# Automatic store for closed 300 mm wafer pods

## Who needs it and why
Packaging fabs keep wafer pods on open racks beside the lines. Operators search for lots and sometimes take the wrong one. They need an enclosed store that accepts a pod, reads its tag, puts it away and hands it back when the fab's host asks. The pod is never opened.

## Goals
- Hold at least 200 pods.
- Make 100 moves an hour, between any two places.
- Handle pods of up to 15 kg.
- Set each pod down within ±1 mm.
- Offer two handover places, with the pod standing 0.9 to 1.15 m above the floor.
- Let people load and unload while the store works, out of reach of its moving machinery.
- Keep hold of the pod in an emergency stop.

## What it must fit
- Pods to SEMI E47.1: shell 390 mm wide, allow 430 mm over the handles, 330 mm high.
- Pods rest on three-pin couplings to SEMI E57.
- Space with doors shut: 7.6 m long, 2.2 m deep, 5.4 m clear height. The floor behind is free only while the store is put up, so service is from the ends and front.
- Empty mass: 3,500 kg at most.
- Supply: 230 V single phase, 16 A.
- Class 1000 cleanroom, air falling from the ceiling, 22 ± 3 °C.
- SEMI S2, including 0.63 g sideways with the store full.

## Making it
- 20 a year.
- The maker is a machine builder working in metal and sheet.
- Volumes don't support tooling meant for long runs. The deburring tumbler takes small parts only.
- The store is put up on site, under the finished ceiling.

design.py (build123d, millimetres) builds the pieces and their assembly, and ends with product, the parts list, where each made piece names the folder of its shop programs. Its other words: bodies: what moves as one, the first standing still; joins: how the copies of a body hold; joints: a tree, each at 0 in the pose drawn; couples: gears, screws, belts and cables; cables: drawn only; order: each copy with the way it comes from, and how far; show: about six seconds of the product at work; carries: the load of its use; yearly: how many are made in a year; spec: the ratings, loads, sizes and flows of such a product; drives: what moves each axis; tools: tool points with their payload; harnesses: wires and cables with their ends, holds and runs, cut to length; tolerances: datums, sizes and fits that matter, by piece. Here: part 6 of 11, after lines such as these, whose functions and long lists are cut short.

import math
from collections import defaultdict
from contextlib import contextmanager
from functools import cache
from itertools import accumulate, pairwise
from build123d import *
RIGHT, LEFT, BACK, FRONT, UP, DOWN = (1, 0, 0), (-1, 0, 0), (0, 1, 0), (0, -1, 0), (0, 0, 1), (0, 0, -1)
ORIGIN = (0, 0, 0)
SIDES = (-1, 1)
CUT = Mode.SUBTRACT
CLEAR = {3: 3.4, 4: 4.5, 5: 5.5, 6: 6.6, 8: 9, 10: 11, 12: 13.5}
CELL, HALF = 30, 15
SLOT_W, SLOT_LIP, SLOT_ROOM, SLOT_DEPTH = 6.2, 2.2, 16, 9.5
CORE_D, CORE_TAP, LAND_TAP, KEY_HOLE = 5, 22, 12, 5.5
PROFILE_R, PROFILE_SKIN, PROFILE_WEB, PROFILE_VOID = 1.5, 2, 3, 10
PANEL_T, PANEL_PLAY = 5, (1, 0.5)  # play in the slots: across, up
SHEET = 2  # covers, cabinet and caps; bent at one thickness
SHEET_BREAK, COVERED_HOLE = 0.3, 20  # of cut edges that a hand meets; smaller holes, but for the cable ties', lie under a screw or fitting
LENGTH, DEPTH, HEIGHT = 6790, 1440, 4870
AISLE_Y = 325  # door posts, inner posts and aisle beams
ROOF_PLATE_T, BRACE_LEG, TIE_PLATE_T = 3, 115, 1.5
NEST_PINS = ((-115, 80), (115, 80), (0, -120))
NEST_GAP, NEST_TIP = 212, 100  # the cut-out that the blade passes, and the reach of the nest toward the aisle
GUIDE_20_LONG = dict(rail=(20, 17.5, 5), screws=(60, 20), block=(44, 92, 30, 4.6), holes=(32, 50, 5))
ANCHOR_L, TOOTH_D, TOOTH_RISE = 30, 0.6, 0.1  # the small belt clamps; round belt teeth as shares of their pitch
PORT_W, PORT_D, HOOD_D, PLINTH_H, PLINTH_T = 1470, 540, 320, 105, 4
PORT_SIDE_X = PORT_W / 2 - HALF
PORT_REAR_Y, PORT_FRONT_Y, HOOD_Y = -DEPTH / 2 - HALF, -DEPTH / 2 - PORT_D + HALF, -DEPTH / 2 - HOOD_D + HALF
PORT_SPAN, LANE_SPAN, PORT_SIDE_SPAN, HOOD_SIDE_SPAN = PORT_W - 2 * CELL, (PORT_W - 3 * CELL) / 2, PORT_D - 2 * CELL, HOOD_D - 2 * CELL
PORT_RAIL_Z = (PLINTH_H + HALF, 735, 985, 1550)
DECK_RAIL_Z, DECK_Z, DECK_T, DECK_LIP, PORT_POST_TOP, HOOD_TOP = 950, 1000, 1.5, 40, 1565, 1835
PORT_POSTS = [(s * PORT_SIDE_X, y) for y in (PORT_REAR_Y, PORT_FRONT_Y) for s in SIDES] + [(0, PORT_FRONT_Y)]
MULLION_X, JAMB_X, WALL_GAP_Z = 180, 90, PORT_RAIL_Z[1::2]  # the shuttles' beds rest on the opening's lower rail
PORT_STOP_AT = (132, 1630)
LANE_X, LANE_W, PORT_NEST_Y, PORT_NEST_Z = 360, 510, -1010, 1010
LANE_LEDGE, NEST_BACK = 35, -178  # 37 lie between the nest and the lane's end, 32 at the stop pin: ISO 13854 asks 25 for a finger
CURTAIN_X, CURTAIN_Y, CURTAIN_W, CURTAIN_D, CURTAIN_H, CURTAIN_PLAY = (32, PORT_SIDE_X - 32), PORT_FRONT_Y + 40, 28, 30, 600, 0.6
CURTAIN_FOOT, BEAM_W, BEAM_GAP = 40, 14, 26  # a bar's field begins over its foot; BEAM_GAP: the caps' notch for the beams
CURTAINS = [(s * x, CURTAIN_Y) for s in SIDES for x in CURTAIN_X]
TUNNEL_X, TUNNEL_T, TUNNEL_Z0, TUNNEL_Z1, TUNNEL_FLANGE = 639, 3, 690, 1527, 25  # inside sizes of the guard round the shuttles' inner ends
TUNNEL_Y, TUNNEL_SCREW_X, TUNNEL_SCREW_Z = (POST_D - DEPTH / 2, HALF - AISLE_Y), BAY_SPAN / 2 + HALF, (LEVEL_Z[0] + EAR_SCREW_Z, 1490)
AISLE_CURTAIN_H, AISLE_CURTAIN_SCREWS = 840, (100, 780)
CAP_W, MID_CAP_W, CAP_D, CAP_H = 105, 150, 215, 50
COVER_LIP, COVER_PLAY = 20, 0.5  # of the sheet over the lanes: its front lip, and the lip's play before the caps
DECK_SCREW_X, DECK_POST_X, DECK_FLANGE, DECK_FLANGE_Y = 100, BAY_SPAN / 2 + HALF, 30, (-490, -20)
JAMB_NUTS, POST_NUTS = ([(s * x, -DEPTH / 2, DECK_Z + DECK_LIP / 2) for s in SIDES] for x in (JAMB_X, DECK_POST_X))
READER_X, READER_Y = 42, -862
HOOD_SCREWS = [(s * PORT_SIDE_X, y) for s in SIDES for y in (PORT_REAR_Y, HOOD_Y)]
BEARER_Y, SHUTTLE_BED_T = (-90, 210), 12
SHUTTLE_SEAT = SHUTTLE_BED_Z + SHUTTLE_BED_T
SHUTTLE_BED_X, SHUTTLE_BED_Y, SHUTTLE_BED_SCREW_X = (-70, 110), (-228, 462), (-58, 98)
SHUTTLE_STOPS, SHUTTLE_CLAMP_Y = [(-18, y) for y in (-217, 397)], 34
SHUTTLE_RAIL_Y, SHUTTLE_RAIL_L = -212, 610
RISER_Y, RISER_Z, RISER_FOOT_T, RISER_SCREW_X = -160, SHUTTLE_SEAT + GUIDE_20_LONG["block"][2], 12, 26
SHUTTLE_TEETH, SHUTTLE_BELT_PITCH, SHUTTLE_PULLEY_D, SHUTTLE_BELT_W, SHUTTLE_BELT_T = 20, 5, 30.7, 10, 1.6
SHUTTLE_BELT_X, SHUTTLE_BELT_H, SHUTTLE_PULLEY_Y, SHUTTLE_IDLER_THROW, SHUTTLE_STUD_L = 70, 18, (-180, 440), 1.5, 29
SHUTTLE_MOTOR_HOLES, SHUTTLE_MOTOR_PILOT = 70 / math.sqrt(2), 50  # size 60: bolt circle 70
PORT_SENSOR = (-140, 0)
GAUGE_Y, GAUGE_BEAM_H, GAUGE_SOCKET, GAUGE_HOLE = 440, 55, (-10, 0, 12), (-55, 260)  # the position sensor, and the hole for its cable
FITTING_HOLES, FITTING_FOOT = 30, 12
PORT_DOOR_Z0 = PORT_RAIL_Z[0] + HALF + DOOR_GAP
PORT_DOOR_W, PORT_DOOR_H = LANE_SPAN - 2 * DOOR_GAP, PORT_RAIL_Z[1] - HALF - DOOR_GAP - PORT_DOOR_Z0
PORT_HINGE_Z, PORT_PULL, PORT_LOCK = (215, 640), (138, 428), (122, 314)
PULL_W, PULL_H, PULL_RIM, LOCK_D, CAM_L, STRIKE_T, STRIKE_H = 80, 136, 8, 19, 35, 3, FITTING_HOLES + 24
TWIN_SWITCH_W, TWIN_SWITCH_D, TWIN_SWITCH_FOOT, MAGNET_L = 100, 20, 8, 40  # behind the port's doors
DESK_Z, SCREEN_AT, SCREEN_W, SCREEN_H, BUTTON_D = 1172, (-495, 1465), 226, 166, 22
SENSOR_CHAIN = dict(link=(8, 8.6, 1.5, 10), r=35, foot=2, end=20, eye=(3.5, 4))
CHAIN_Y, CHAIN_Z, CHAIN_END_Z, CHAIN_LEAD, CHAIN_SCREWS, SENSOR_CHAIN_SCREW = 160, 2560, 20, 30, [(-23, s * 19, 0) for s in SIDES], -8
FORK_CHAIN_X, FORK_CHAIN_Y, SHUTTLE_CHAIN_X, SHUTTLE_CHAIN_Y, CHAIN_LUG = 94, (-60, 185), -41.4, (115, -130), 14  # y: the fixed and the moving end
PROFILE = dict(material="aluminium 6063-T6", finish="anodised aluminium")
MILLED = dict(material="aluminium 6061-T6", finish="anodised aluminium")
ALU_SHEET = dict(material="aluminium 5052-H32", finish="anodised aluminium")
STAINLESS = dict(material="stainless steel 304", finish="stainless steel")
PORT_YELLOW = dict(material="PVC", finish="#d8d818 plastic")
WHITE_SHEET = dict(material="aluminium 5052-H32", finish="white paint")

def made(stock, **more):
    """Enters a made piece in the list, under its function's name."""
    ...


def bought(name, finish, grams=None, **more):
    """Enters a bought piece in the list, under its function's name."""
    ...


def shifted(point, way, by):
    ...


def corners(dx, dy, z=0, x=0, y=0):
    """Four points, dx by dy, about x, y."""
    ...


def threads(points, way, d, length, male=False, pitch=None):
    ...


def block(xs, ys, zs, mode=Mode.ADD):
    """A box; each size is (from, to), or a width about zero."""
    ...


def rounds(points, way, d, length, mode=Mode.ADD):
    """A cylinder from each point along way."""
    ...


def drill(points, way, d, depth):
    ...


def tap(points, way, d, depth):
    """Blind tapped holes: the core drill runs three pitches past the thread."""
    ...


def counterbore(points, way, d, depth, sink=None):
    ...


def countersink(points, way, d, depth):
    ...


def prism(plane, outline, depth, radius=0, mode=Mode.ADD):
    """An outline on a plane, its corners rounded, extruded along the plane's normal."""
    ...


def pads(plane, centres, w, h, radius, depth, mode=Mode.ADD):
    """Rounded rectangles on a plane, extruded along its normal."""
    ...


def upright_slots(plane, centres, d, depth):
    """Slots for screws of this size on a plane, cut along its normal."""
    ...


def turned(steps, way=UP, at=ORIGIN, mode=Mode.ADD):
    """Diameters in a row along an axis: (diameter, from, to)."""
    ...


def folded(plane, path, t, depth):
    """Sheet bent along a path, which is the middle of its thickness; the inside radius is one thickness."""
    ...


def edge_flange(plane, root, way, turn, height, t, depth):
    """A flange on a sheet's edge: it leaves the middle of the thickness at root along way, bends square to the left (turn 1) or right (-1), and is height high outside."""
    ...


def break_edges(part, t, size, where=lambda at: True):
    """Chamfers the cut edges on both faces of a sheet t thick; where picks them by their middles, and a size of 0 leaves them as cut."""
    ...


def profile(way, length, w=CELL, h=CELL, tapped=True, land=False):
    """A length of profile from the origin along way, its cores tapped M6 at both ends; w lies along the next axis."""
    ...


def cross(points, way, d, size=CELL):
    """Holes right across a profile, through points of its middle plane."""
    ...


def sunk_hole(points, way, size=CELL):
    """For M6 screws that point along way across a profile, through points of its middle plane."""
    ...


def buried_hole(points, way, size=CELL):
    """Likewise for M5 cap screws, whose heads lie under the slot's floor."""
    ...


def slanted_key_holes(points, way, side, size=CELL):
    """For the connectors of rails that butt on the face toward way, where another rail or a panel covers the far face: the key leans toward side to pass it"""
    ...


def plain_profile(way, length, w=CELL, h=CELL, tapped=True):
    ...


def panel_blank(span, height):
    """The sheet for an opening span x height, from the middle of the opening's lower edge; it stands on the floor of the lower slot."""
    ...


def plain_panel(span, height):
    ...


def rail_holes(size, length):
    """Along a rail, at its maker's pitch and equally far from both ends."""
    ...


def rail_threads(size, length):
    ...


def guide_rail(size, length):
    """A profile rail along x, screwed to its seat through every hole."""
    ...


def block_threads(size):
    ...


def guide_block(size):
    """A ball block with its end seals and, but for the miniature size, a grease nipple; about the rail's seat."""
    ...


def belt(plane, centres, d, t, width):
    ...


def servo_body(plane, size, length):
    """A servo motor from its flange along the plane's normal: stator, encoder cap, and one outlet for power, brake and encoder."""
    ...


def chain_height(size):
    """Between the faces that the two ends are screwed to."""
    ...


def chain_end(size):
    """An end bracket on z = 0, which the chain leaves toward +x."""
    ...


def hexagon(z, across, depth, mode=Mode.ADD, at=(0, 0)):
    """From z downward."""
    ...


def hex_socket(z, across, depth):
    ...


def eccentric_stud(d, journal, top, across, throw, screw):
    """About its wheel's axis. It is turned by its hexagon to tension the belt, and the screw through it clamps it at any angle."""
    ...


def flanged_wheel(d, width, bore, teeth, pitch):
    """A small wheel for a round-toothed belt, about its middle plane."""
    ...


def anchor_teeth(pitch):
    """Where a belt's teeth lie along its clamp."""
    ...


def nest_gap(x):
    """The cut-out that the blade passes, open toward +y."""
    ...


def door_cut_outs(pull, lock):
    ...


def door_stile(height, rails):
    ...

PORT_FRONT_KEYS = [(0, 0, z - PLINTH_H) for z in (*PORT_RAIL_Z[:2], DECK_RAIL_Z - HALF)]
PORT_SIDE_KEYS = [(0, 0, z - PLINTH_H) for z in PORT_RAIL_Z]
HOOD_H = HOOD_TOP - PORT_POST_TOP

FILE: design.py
@made(PROFILE)
def make_port_rear_post():
    with BuildPart() as part:
        profile(UP, HOOD_TOP - PLINTH_H)
        cross([*PORT_SIDE_KEYS, (0, 0, HOOD_TOP - HALF - PLINTH_H)], BACK, KEY_HOLE)
    return part.part


@made(PROFILE)
def make_port_front_post():
    with BuildPart() as part:
        profile(UP, PORT_POST_TOP - PLINTH_H)
        cross(PORT_SIDE_KEYS, BACK, KEY_HOLE)
        cross(PORT_FRONT_KEYS, RIGHT, KEY_HOLE)
        buried_hole([(0, 0, z - PLINTH_H) for z in PORT_HINGE_Z], FRONT)
    return part.part


@made(PROFILE)
def make_port_middle_post():
    """Stands on the foot rail."""
    keys = [shifted(key, DOWN, CELL) for key in PORT_FRONT_KEYS[1:]]
    with BuildPart() as part:
        profile(UP, PORT_POST_TOP - PLINTH_H - CELL)
        cross(keys, RIGHT, KEY_HOLE)
        slanted_key_holes(keys, RIGHT, BACK)
    return part.part


@made(PROFILE, finish="#969696 anodised aluminium")
def make_port_foot_rail():
    with BuildPart() as part:
        profile(RIGHT, PORT_SPAN)
        cross([(PORT_SPAN / 2, 0, 0)], UP, CLEAR[6])
    return part.part


@made(PROFILE)
def make_port_side_rail():
    return plain_profile(RIGHT, PORT_SIDE_SPAN)


@made(PROFILE)
def make_bearer_rail():
    """The side rail that the shuttles' bearers butt on."""
    with BuildPart() as part:
        profile(RIGHT, PORT_SIDE_SPAN)
        cross([(PORT_NEST_Y + y - PORT_FRONT_Y - HALF, 0, 0) for y in BEARER_Y], BACK, KEY_HOLE)
    return part.part


@made(PROFILE)
def make_lintel_rail():
    """The side rail that takes the lintel and a hood post."""
    with BuildPart() as part:
        profile(RIGHT, PORT_SIDE_SPAN)
        for y, way in ((LINTEL_Y, BACK), (HOOD_Y, UP)):
            cross([(y - PORT_FRONT_Y - HALF, 0, 0)], way, KEY_HOLE)
    return part.part


@made(PROFILE)
def make_lane_rail():
    return plain_profile(RIGHT, LANE_SPAN)


@made(PROFILE)
def make_deck_rail():
    return plain_profile(RIGHT, LANE_SPAN, CELL, 2 * CELL)


@made(PORT_YELLOW)
def make_catch_tray():
    """Lies in the slots of both bearers, and keeps what falls through the open lanes off the drives and terminals"""
    return plain_panel(PORT_SPAN, BEARER_Y[1] - BEARER_Y[0] - CELL)


@made(PROFILE)
def make_shuttle_bearer():
    with BuildPart() as part:
        profile(RIGHT, PORT_SPAN)
        sunk_hole([(PORT_SPAN / 2 + s * LANE_X + x, 0, 0) for s in SIDES for x in SHUTTLE_BED_SCREW_X], UP)
    return part.part


@made(PROFILE, finish="white paint")
def make_lintel():
    """A plain flat bar."""
    with BuildPart() as part:
        block((0, PORT_SPAN), CELL, 2 * CELL)
        tap([(0, 0, HALF)], RIGHT, 6, CORE_TAP)
        tap([(PORT_SPAN, 0, HALF)], LEFT, 6, CORE_TAP)
        tap([(PORT_SPAN / 2, 0, CELL)], DOWN, 6, CORE_TAP)
        tap([(PORT_SPAN / 2 + s * LANE_X, 0, -CELL) for s in SIDES], UP, 6, CORE_TAP)
    return part.part


@made(PROFILE)
def make_hood_post():
    with BuildPart() as part:
        profile(UP, HOOD_H)
        cross([(0, 0, z) for z in (HALF, HOOD_H - HALF)], RIGHT, KEY_HOLE)
        cross([(0, 0, HOOD_H - HALF)], BACK, KEY_HOLE)
    return part.part


@made(PROFILE)
def make_hood_rail():
    with BuildPart() as part:
        profile(RIGHT, PORT_SPAN)
        cross([(PORT_SPAN / 2 + s * MULLION_X, 0, 0) for s in SIDES], UP, KEY_HOLE)
    return part.part


@made(PROFILE)
def make_hood_side_rail():
    return plain_profile(RIGHT, HOOD_SIDE_SPAN)


@made(PROFILE)
def make_hood_mullion():
    return plain_profile(UP, HOOD_H - 2 * CELL)


@made(PORT_YELLOW)
def make_low_port_panel():
    return plain_panel(PORT_SIDE_SPAN, PORT_RAIL_Z[1] - PORT_RAIL_Z[0] - CELL)


@made(PORT_YELLOW)
def make_middle_port_panel():
    return plain_panel(PORT_SIDE_SPAN, PORT_RAIL_Z[2] - PORT_RAIL_Z[1] - CELL)


@made(PORT_YELLOW)
def make_top_port_panel():
    return plain_panel(PORT_SIDE_SPAN, PORT_RAIL_Z[3] - PORT_RAIL_Z[2] - CELL)


@made(PORT_YELLOW)
def make_strip_panel():
    return plain_panel(LANE_SPAN, DECK_RAIL_Z - CELL - PORT_RAIL_Z[1] - HALF)


@made(PORT_YELLOW)
def make_hood_side_panel():
    return plain_panel(HOOD_SIDE_SPAN, HOOD_H - CELL)


@made(PORT_YELLOW)
def make_hood_panel():
    return plain_panel(PORT_SIDE_X - MULLION_X - CELL, HOOD_H - 2 * CELL)


@made(PORT_YELLOW)
def make_hood_middle_panel():
    with BuildPart() as part:
        panel_blank(2 * MULLION_X - CELL, HOOD_H - 2 * CELL)
        cross([(PORT_STOP_AT[0], PORT_STOP_AT[1] - PORT_POST_TOP - CELL, 0)], UP, BUTTON_D + 0.5, PANEL_T)
    return part.part


@made(ALU_SHEET, finish="#f4f018 paint")
def make_hood_top(edge_break=SHEET_BREAK):
    with BuildPart() as part:
        pads(Plane.XY, [(0, -HOOD_D / 2)], PORT_W, HOOD_D, PROFILE_R, ROOF_PLATE_T)
        drill([(x, y + DEPTH / 2, 0) for x, y in HOOD_SCREWS], UP, CLEAR[6], ROOF_PLATE_T)
        break_edges(part, ROOF_PLATE_T, edge_break)
    return part.part


@made(STAINLESS, finish="#c4c2d8 paint")
def make_port_deck(edge_break=SHEET_BREAK):
    """From the middle of its rear edge: open lanes whose edges are folded down, a fascia folded down in front and a lip folded up at the wall.
    A hand's 200 N on the middle strip bends it 0.4, at 60 MPa."""
    t, wall, (start, end) = DECK_T, DEPTH / 2, DECK_FLANGE_Y
    half, front, low = PORT_SIDE_X - 4, -PORT_D - t / 2, DECK_RAIL_Z + 2 - DECK_Z
    with BuildPart() as part:
        block(2 * half, (t - PORT_D, -2 * t), (0, t))
        edge_flange(Plane.YZ.offset(-half), (t - PORT_D, t / 2), (-1, 0), 1, t - low, t, 2 * half)
        edge_flange(Plane.YZ.offset(-half), (-2 * t, t / 2), (1, 0), 1, DECK_LIP, t, 2 * half)
        for s in SIDES:
            pads(Plane.XY.offset(-1), [(s * (JAMB_X + HALF + LANE_W / 2), 0)], LANE_W, 2 * (PORT_D - LANE_LEDGE), 10, DECK_LIP + 1, CUT)
            block((s * (PORT_SIDE_X - HALF - 1), s * half), (-CELL - 1, 0), (low, DECK_LIP), CUT)
            for edge, inward in ((s * (LANE_X - LANE_W / 2), -s), (s * (LANE_X + LANE_W / 2), s)):
                root = edge + inward * 2 * t
                block((edge, root), (start - 2 * t, end + 2 * t), (-1, 2 * t), CUT)
                pads(Plane.XY.offset(-1), [(edge, start - t), (edge, end + t)], 7 * t, 2 * t, t / 2, 2 * t, CUT)  # bend reliefs
                edge_flange(Plane.XZ.offset(-end), (root, t / 2), (-inward, 0), inward, DECK_FLANGE, t, end - start)
        for x in (-PORT_SIDE_X, 0, PORT_SIDE_X):
            block((x - HALF - 1, x + HALF + 1), (front - t, CELL + 1 - PORT_D), (low, t), CUT)
        drill([(s * DECK_SCREW_X, -PORT_D, DECK_RAIL_Z + HALF - DECK_Z) for s in SIDES], FRONT, CLEAR[6], t)
        drill([(x, 0, DECK_LIP / 2) for x, _, _ in JAMB_NUTS + POST_NUTS], FRONT, CLEAR[6], t)
        pads(Plane.XY, [(x, y + wall) for x, y in CURTAINS], CURTAIN_W + CURTAIN_PLAY, CURTAIN_D + CURTAIN_PLAY, 4, t, CUT)
        drill([(s * READER_X, READER_Y + wall + k * 40, 0) for s in SIDES for k in SIDES], UP, CLEAR[4], t)
        drill([(s * READER_X, READER_Y + wall, 0) for s in SIDES], UP, 18, t)
        break_edges(part, t, edge_break)
    return part.part


def post_cap(width, screws, curtains):
    """Lies on a front post and holds the light curtains' heads; its flange is notched where their beams pass. y from the post's middle."""
    t = SHEET
    front, u = -HALF - t / 2 - t, (width - t) / 2
    with BuildPart() as part:
        folded(Plane.YZ.offset(2 * t - width / 2), [(front, t - CAP_H), (front, t / 2), (CAP_D - HALF, t / 2)], t, width - 4 * t)
        folded(Plane.XZ.offset(HALF + CELL - CAP_D), [(-u, t - CAP_H), (-u, t / 2), (u, t / 2), (u, t - CAP_H)], t, CAP_D - CELL)
        for x in curtains:
            lane = math.copysign(width / 2, x - screws[0][0])
            pads(Plane.XY.offset(t), [(lane, CURTAIN_Y - PORT_FRONT_Y)], 8 * t, BEAM_GAP, t / 2, -CAP_H, CUT)
        drill([(x, y, 0) for x, y in screws], UP, CLEAR[6], t)
        drill([(x, CURTAIN_Y - PORT_FRONT_Y, 0) for x in curtains], UP, CLEAR[5], t)
    return part.part


CAP_X = PORT_W / 2 + 2 * SHEET - CAP_W / 2
LINTEL_Y = HOOD_Y - CELL


@made(WHITE_SHEET)
def make_right_cap():
    return post_cap(CAP_W, [(PORT_SIDE_X - CAP_X, 0)], [CURTAIN_X[1] - CAP_X])


@made(WHITE_SHEET)
def make_left_cap():
    return post_cap(CAP_W, [(CAP_X - PORT_SIDE_X, 0)], [CAP_X - CURTAIN_X[1]])


@made(WHITE_SHEET)
def make_middle_cap():
    return post_cap(MID_CAP_W, [(0, 0), (0, LINTEL_Y - PORT_FRONT_Y)], [s * CURTAIN_X[0] for s in SIDES])


@made(WHITE_SHEET)
def make_port_cover(edge_break=SHEET_BREAK):
    """Lies on the three caps and shuts the lanes' top, where a hand would pass behind the light curtains; y from the front posts' middles.
    A hand's 200 N between two caps bends it 2.3, at 115 MPa."""
    t = SHEET
    front = -HALF - 2.5 * t - COVER_PLAY
    with BuildPart() as part:
        folded(Plane.YZ.offset(-PORT_W / 2), [(front, t - COVER_LIP), (front, t / 2), (CAP_D - HALF, t / 2)], t, PORT_W)
        drill([(x, y - PORT_FRONT_Y, 0) for x, y in (*PORT_POSTS[2:], (0, LINTEL_Y))], UP, CLEAR[6], t)
        drill([(x, y - PORT_FRONT_Y, 0) for x, y in CURTAINS], UP, CLEAR[5], t)
        break_edges(part, t, edge_break)
    return part.part


def curtain_bar(h):
    """Looks along +x; its field reaches from its foot, which holds the socket, to its head."""
    pads(Plane.XY, [(0, 0)], CURTAIN_W, CURTAIN_D, 4, h)
    turned([(14, -12, 0)])
    block((CURTAIN_W / 2 - 1, CURTAIN_W), BEAM_W, (CURTAIN_FOOT, h), CUT)


@bought("safety light curtain bar, type 4, 14 mm resolution, 560 field over a foot of 40, 24 V 2 W", "#48484c plastic", 550, threads=threads([(0, 0, CURTAIN_H)], DOWN, 5, 10))
def make_light_curtain():
    """It hangs by its head; its foot passes through the deck, and its field begins 3.5 over that."""
    with BuildPart() as part:
        curtain_bar(CURTAIN_H)
        drill([(0, 0, CURTAIN_H)], DOWN, 5, 10)
    return part.part


AISLE_CURTAIN_Z, AISLE_CURTAIN_HOLES = TUNNEL_Z1 - TUNNEL_T - AISLE_CURTAIN_H, [(-CURTAIN_W / 2, 0, z) for z in AISLE_CURTAIN_SCREWS]


@bought("safety light curtain bar, type 4, 14 mm resolution, 800 field over a foot of 40, 24 V 2.5 W", "#48484c plastic", 750, threads=threads(AISLE_CURTAIN_HOLES, RIGHT, 5, 10))
def make_aisle_curtain():
    """One pair closes the tunnel's mouth to the aisle, across both lanes: the fork can't come to a port nest without breaking it"""
    with BuildPart() as part:
        curtain_bar(AISLE_CURTAIN_H)
        drill(AISLE_CURTAIN_HOLES, RIGHT, 5, 10)
    return part.part


@made(ALU_SHEET)
def make_port_tunnel():
    """Lines the way from the wall's opening to the aisle, 950 from the port's face, and keeps an arm from the shelves beside and above it"""
    t, (post, mouth) = TUNNEL_T, TUNNEL_Y
    x, z, wall = TUNNEL_X + t / 2, TUNNEL_Z1 + t / 2, CELL - DEPTH / 2 + t / 2
    with BuildPart() as part:
        folded(Plane.XZ.offset(-mouth), [(-x, TUNNEL_Z0), (-x, z), (x, z), (x, TUNNEL_Z0)], t, mouth - wall - 2 * t)
        half, roof = TUNNEL_X - CURTAIN_W - 3 * t, TUNNEL_X - 2 * t
        block(2 * half, (mouth - 2 * t, mouth), (TUNNEL_Z1 - 1, z + t), CUT)
        pads(Plane.XY.offset(TUNNEL_Z1 - 1), [(s * (half + t / 2), mouth) for s in SIDES], t, 6 * t, t / 3, 2 * t, CUT)  # bend reliefs
        edge_flange(Plane.YZ.offset(-half), (mouth - 2 * t, z), (1, 0), -1, TUNNEL_FLANGE, t, 2 * half)
        edge_flange(Plane.YZ.offset(-roof), (wall + 2 * t, z), (-1, 0), -1, TUNNEL_FLANGE, t, 2 * roof)
        for s in SIDES:
            block((s * roof, s * (x + t)), (wall, post + 2 * t), (TUNNEL_Z0, z + t), CUT)
            edge_flange(Plane.XY.offset(TUNNEL_Z0), (s * x, post + 2 * t), (0, -1), s, TUNNEL_SCREW_X + 12 - TUNNEL_X, t, TUNNEL_SCREW_Z[1] + 14 - TUNNEL_Z0)
            drill([(s * TUNNEL_SCREW_X, post, at) for at in TUNNEL_SCREW_Z], BACK, CLEAR[6], t)
            drill([(s * TUNNEL_X, -AISLE_Y, AISLE_CURTAIN_Z + AISLE_CURTAIN_SCREWS[1])], (s, 0, 0), CLEAR[5], t)
            upright_slots(Plane.YZ.offset(s * x - t / 2), [(-AISLE_Y, AISLE_CURTAIN_Z + AISLE_CURTAIN_SCREWS[0])], 5, t)
    return part.part


@bought("carrier tag reader 134 kHz with code camera, 24 V 5 W", "#78848f plastic", 450, threads=threads([(0, s * 40, 0) for s in SIDES], UP, 4, 8))
def make_tag_reader():
    with BuildPart() as part:
        pads(Plane.XY, [(0, 0)], 60, 110, 5, 10)
        pads(Plane.XY, [(0, 0)], 24, 50, 4, 100)
        pads(Plane.YZ.offset(-34), [(0, 140)], 150, 95, 8, 72)
        turned([(50, 38, 50), (36, 50, 60)], RIGHT, (0, 0, 140))
        rounds([ORIGIN], DOWN, 12, 12)
        drill([(0, s * 40, 0) for s in SIDES], UP, 4, 8)
    return part.part


@bought("photoelectric pod sensor on a swivel stud M6, 24 V PNP", "#302020 plastic", 50, threads=threads([ORIGIN], UP, 6, 20, male=True))
def make_pod_sensor():
    with BuildPart() as part:
        pads(Plane.XY.offset(-45), [(0, 0)], 34, 22, 3, 45)
        turned([(6, 0, 20)])
        drill([(s * 8, 0, -45) for s in SIDES], UP, 10, 1)
    return part.part


PORT_DOOR_RAILS = (HALF, PORT_DOOR_H - HALF)


@made(PROFILE)
def make_port_hinge_stile():
    with BuildPart() as part:
        door_stile(PORT_DOOR_H, PORT_DOOR_RAILS)
        buried_hole([(0, 0, z - PORT_DOOR_Z0) for z in PORT_HINGE_Z], FRONT)
    return part.part


@made(PROFILE)
def make_port_latch_stile():
    with BuildPart() as part:
        door_stile(PORT_DOOR_H, PORT_DOOR_RAILS)
    return part.part


@made(PROFILE)
def make_port_door_rail():
    return plain_profile(RIGHT, PORT_DOOR_W - 2 * CELL)


@made(PORT_YELLOW, finish="#d4d238 plastic")
def make_port_door_panel():
    with BuildPart() as part:
        panel_blank(PORT_DOOR_W - 2 * CELL, PORT_DOOR_H - 2 * CELL)
        door_cut_outs(*((LANE_X - x, z - PORT_DOOR_Z0 - CELL) for x, z in (PORT_PULL, PORT_LOCK)))
    return part.part

@made(STAINLESS)
def make_port_strike():
    with BuildPart() as part:
        pads(Plane.ZX, [(0, 0)], STRIKE_H, 2 * (PORT_LOCK[0] - 18), 8, STRIKE_T)
        drill([(0, 0, s * FITTING_HOLES / 2) for s in SIDES], BACK, CLEAR[6], STRIKE_T)
    return part.part


TWIN_SWITCH_SOCKET = (0, TWIN_SWITCH_D / 2, -STRIKE_H / 2 - 12)


@bought("coded magnetic safety switch for a double door, two channels 24 V, socket M12", "#c82820 plastic", 110)
def make_port_door_switch():
    """Senses both doors' magnets through the stainless strike; either door opens both stop loops."""
    with BuildPart() as part:
        pads(Plane.ZX, [(0, 0)], STRIKE_H, TWIN_SWITCH_W, 4, TWIN_SWITCH_D)
        rounds([TWIN_SWITCH_SOCKET], UP, 12, 12)
        counterbore([(0, TWIN_SWITCH_D, s * FITTING_HOLES / 2) for s in SIDES], FRONT, 6, TWIN_SWITCH_D, TWIN_SWITCH_D - TWIN_SWITCH_FOOT)
    return part.part


@bought("coded magnet in a slide block for slot 6", "black plastic", 12)
def make_door_magnet():
    """Flush with the profile's face, z = 0; it is bonded into the slot, so that it can't be taken out to defeat the switch."""
    with BuildPart() as part:
        block(MAGNET_L, SLOT_W - 0.2, (-SLOT_LIP, 0))
        block(MAGNET_L, SLOT_ROOM - 2, (-SLOT_LIP - 4, -SLOT_LIP))
    return part.part


# ================================================================ Port shuttles

SHUTTLE_RUN_X = SHUTTLE_BELT_X - SHUTTLE_PULLEY_D / 2 - SHUTTLE_BELT_T  # the back of the belt's clamped run
SHUTTLE_CLAMP_SCREWS = [(SHUTTLE_RUN_X - 9, SHUTTLE_CLAMP_Y + s * 9) for s in SIDES]
NEST_T = 10
RISER_X, RISER_FOOT_Y, RISER_T, RISER_H = (-36, 54), (-36, 50), 36, -NEST_T - RISER_Z
SHUTTLE_LUG = (RISER_X[0], 10, SHUTTLE_SEAT + chain_height(SENSOR_CHAIN) + CHAIN_LUG / 2 - RISER_Z)


@made(MILLED)
def make_shuttle_bed():
    t = SHUTTLE_BED_T
    with BuildPart() as part:
        block(SHUTTLE_BED_X, SHUTTLE_BED_Y, (0, t))
        fillet(part.edges().filter_by(Axis.Z), 6)
        drill([(x, y, 0) for x, y in (*SHUTTLE_STOPS, *zip(SHUTTLE_BED_SCREW_X, BEARER_Y))], UP, 6, t)
        drill([(0, SHUTTLE_RAIL_Y + y, 0) for y in rail_holes(GUIDE_20_LONG, SHUTTLE_RAIL_L)], UP, 5, t)
        drill([(SHUTTLE_BELT_X, SHUTTLE_PULLEY_Y[0], 0)], UP, SHUTTLE_MOTOR_PILOT, t)
        drill(corners(SHUTTLE_MOTOR_HOLES, SHUTTLE_MOTOR_HOLES, 0, SHUTTLE_BELT_X, SHUTTLE_PULLEY_Y[0]), UP, 5, t)
        drill([(SHUTTLE_BELT_X + SHUTTLE_IDLER_THROW, SHUTTLE_PULLEY_Y[1], 0), (0, GAUGE_Y, 0)], UP, 6, t)
        tap([(SHUTTLE_CHAIN_X, SHUTTLE_CHAIN_Y[0] - SENSOR_CHAIN_SCREW, t)], DOWN, 3, 7)
        drill([(SHUTTLE_CHAIN_X, SHUTTLE_CHAIN_Y[0] + 45, 0), (*GAUGE_HOLE, 0)], UP, 18, t)
    return part.part


@bought("stop pin with a polyurethane sleeve 12 x 20, stud M6", "black rubber", 9, threads=threads([ORIGIN], DOWN, 6, 10, male=True))
def make_shuttle_stop():
    with BuildPart() as part:
        turned([(6, -10, 0), (12, 0, 20)])
        hex_socket(20, 4, 4)
    return part.part


@bought("laser distance sensor 50 to 600, within 0.5, 4 to 20 mA, 24 V 1.5 W, on a lockable swivel stud M6", "black plastic", 70, threads=threads([ORIGIN], DOWN, 6, 10, male=True))
def make_position_sensor():
    """Looks along -y at the riser. The drive closes its loop on it, so a slip of the hub loses no position; the fork enters only when the nest stands within 1."""
    with BuildPart() as part:
        turned([(6, -10, 0)])
        hexagon(4, 17, 4)
        pads(Plane.XY.offset(4), [(0, 0)], 20, 40, 2, GAUGE_BEAM_H + 6)
        drill([(0, -20, z) for z in (GAUGE_BEAM_H - 25, GAUGE_BEAM_H)], BACK, 10, 1)
    return part.part


SHUTTLE_GUIDE = "linear guide size 20, rail 610 with 10 screws M5x20, one long sealed block"


@bought(SHUTTLE_GUIDE, "steel", 1390, threads=rail_threads(GUIDE_20_LONG, SHUTTLE_RAIL_L))
def make_shuttle_rail():
    return guide_rail(GUIDE_20_LONG, SHUTTLE_RAIL_L)


@bought(SHUTTLE_GUIDE, "steel", 390, threads=block_threads(GUIDE_20_LONG))
def make_shuttle_block():
    return guide_block(GUIDE_20_LONG)


@made(MILLED)
def make_shuttle_riser():
    top = RISER_H
    with BuildPart() as part:
        block(RISER_X, RISER_FOOT_Y, (0, RISER_FOOT_T))
        block(RISER_X, RISER_T, (0, top))
        pads(Plane.XZ.offset(-RISER_T / 2), [(sum(RISER_X) / 2, top / 2)], 60, top - 70, 12, RISER_T, CUT)
        drill(corners(*GUIDE_20_LONG["holes"][:2]), UP, CLEAR[5], RISER_FOOT_T)
        drill([(x, y, 0) for x, y in SHUTTLE_CLAMP_SCREWS], UP, CLEAR[4], RISER_FOOT_T)
        tap([(s * RISER_SCREW_X, -6, top) for s in SIDES], DOWN, 6, 15)
        tap([SHUTTLE_LUG], RIGHT, 3, 7)
    return part.part


@bought("moving end bracket 5 x 5.6 with strain relief and side lug", "black plastic", 2, material="PA6-GF30")
def make_shuttle_chain_end():
    side = RISER_X[0] - SHUTTLE_CHAIN_X
    with BuildPart() as part:
        chain_end(SENSOR_CHAIN)
        block((-SENSOR_CHAIN["end"], 0), (-side, 2 - side), (-CHAIN_LUG, 1))
        block((0, SHUTTLE_CHAIN_Y[1] - RISER_Y), (-side, 2 - side), (-CHAIN_LUG, -2))
        cross([(SHUTTLE_CHAIN_Y[1] - RISER_Y - SHUTTLE_LUG[1], 0, -CHAIN_LUG / 2)], BACK, CLEAR[3])
    return part.part


@made(MILLED, finish="#585860 paint", threads=threads([(x, y, 0) for x, y in NEST_PINS], DOWN, 6, NEST_T))
def make_port_nest():
    """Pins at the outer coupling places of SEMI E57; its top is z = 0."""
    edge = [(130, NEST_BACK), (170, NEST_BACK + 40), (170, NEST_TIP + 10)]
    with BuildPart() as part:
        prism(Plane.XY.offset(-NEST_T), edge + [(-x, y) for x, y in reversed(edge)], NEST_T, 8)
        extrude(nest_gap(0), -NEST_T, mode=CUT)
        drill([(x, y, 0) for x, y in NEST_PINS], DOWN, 6, NEST_T)
        drill([(*PORT_SENSOR, 0)], DOWN, 8, NEST_T)
        countersink([(s * RISER_SCREW_X, RISER_Y - 6, 0) for s in SIDES], DOWN, 6, NEST_T)
    return part.part


@made(MILLED)
def make_shuttle_belt_clamp():
    """Hangs under the riser's foot; the belt is pushed up into its toothed slit."""
    foot = SHUTTLE_SEAT + SHUTTLE_BELT_H - SHUTTLE_BELT_W / 2 - RISER_Z
    teeth_x = SHUTTLE_BELT_T + TOOTH_RISE * SHUTTLE_BELT_PITCH
    with BuildPart() as part:
        block((-16, 8), ANCHOR_L, (foot, 0))
        block((0, SHUTTLE_BELT_T), ANCHOR_L, (foot, foot + SHUTTLE_BELT_W), CUT)
        drill([(teeth_x, y, foot) for y in anchor_teeth(SHUTTLE_BELT_PITCH)], UP, TOOTH_D * SHUTTLE_BELT_PITCH, SHUTTLE_BELT_W)
        tap([(-9, s * 9, 0) for s in SIDES], DOWN, 4, 10)
    return part.part


SHUTTLE_SERVO = Plane.XY.offset(75), 60, 95
SHUTTLE_MOTOR = "servo motor 230 V 200 W 0.64 N m 3000 rpm with planetary gearbox 5:1"


@bought(SHUTTLE_MOTOR, "black paint", 2000)
def make_shuttle_motor_case():
    with BuildPart() as part:
        pads(Plane.XY, [(0, 0)], 62, 62, 5, 8)
        turned([(SHUTTLE_MOTOR_PILOT - 0.1, -3, 0), (56, 8, 55), (61, 55, 75)])
        servo_body(*SHUTTLE_SERVO)
        drill(corners(SHUTTLE_MOTOR_HOLES, SHUTTLE_MOTOR_HOLES), UP, CLEAR[5], 8)
        turned([(14.1, -3, 30)], mode=CUT)
    return part.part


@bought(SHUTTLE_MOTOR, "steel", 80)
def make_shuttle_motor_shaft():
    with BuildPart() as part:
        turned([(14, -36, 30)])
        block((-7, -6), 14, (-36, -10), CUT)  # flat for the set screw
    return part.part


@bought("flanged timing pulley 5M, 20 teeth, on a slip hub set to 1.1 N m, bore 14", "aluminium", 45, threads=threads([(7, 0, -11.5)], RIGHT, 4, 6))
def make_shuttle_pulley():
    """The curtain stands too near to stop the shuttle before a hand arrives, so the hub limits its push to 70 N; it carries 1.1 J (ISO 14120: 75 N, 4 J)."""
    with BuildPart() as part:
        flanged_wheel(SHUTTLE_PULLEY_D, SHUTTLE_BELT_W + 1, 14, SHUTTLE_TEETH, SHUTTLE_BELT_PITCH)
        turned([(26, -16, -7)])
        drill([ORIGIN], DOWN, 14, 16)
        drill([(0, 0, -11.5)], RIGHT, 4, 13)
    return part.part


SHUTTLE_IDLER = "flanged belt idler 5M, 20 teeth, on ball bearings and a hollow eccentric stud 12 for a screw M6"


@bought(SHUTTLE_IDLER, "steel", 32)
def make_shuttle_idler_stud():
    return eccentric_stud(12, (10.9, 25.1), SHUTTLE_STUD_L, 17, SHUTTLE_IDLER_THROW, 6)


@bought(SHUTTLE_IDLER, "aluminium", 35)
def make_shuttle_idler():
    with BuildPart() as part:
        flanged_wheel(SHUTTLE_PULLEY_D, SHUTTLE_BELT_W + 1, 12.1, SHUTTLE_TEETH, SHUTTLE_BELT_PITCH)
    return part.part


@bought("timing belt 5M, 10 wide, polyurethane with steel cords", "black rubber", 50, material="rubber PU")
def make_shuttle_belt():
    return belt(Plane.YX, SHUTTLE_PULLEY_Y[1] - SHUTTLE_PULLEY_Y[0], SHUTTLE_PULLEY_D, SHUTTLE_BELT_T, SHUTTLE_BELT_W)


# ================================================================ Where each copy stands, in the order of assembly

SCREW_STANDARD = {"Cap": "ISO4762", "Button": "ISO7380", "Flat": "ISO10642", "Set": "ISO4026"}
PLACES, BODIES, JOINS, ORDER, EARTHS = defaultdict(list), defaultdict(list, frame=[]), [], [], {}
ABOVE = HEIGHT + CELL  # rails and panels enter the posts' slots from here, while their wall lies flat on the floor
BENCHES, DATUMS = [ORDER], [("frame", Location())]


@contextmanager
def on(body=None, datum=Location()):
    """What is fitted inside moves with this body, and is placed from this datum."""
    DATUMS.append((body or DATUMS[-1][0], DATUMS[-1][1] * datum))
    yield
    DATUMS.pop()


def facing(at, z, x=None):
    """The place whose z and x axes point these ways."""
    return Plane(at, x_dir=x, z_dir=z).location


def copy_at(piece, place, body=None):
    """Enters one copy, and gives its name."""
    PLACES[piece].append(DATUMS[-1][1] * (place if isinstance(place, Location) else Location(place)))
    name = f"{piece}-{len(PLACES[piece])}"
    BODIES[body or DATUMS[-1][0]].append(name)
    return name


def last(piece):
    return f"{piece}-{len(PLACES[piece])}"


def step(names, way, travel):
    """One step of the order; way is where it comes from, or a list of straight moves from its place outward."""
    def turn(vector):
        return [round(v, 6) for v in (Location(ORIGIN, DATUMS[-1][1].orientation) * Pos(vector)).position]

    way_in = {"path": [turn(move) for move in way]} if isinstance(way, list) else {"from": turn(way), "travel": travel}
    BENCHES[-1].append({"put": names, **(way_in if BENCHES[-1] else {})})
    return list(names)


def fit(piece, places, way=UP, travel=100, body=None):
    return step([copy_at(piece, place, body) for place in places], way, travel)


def fit_unit(parts, way=UP, travel=100):
    """The parts of one bought unit: (piece, place) or (piece, place, body)."""
    return step([copy_at(*part) for part in parts], way, travel)


def thread_belt(piece, places):
    BENCHES[-1].append({"put": [copy_at(piece, place) for place in places], "in_place": "threaded"})
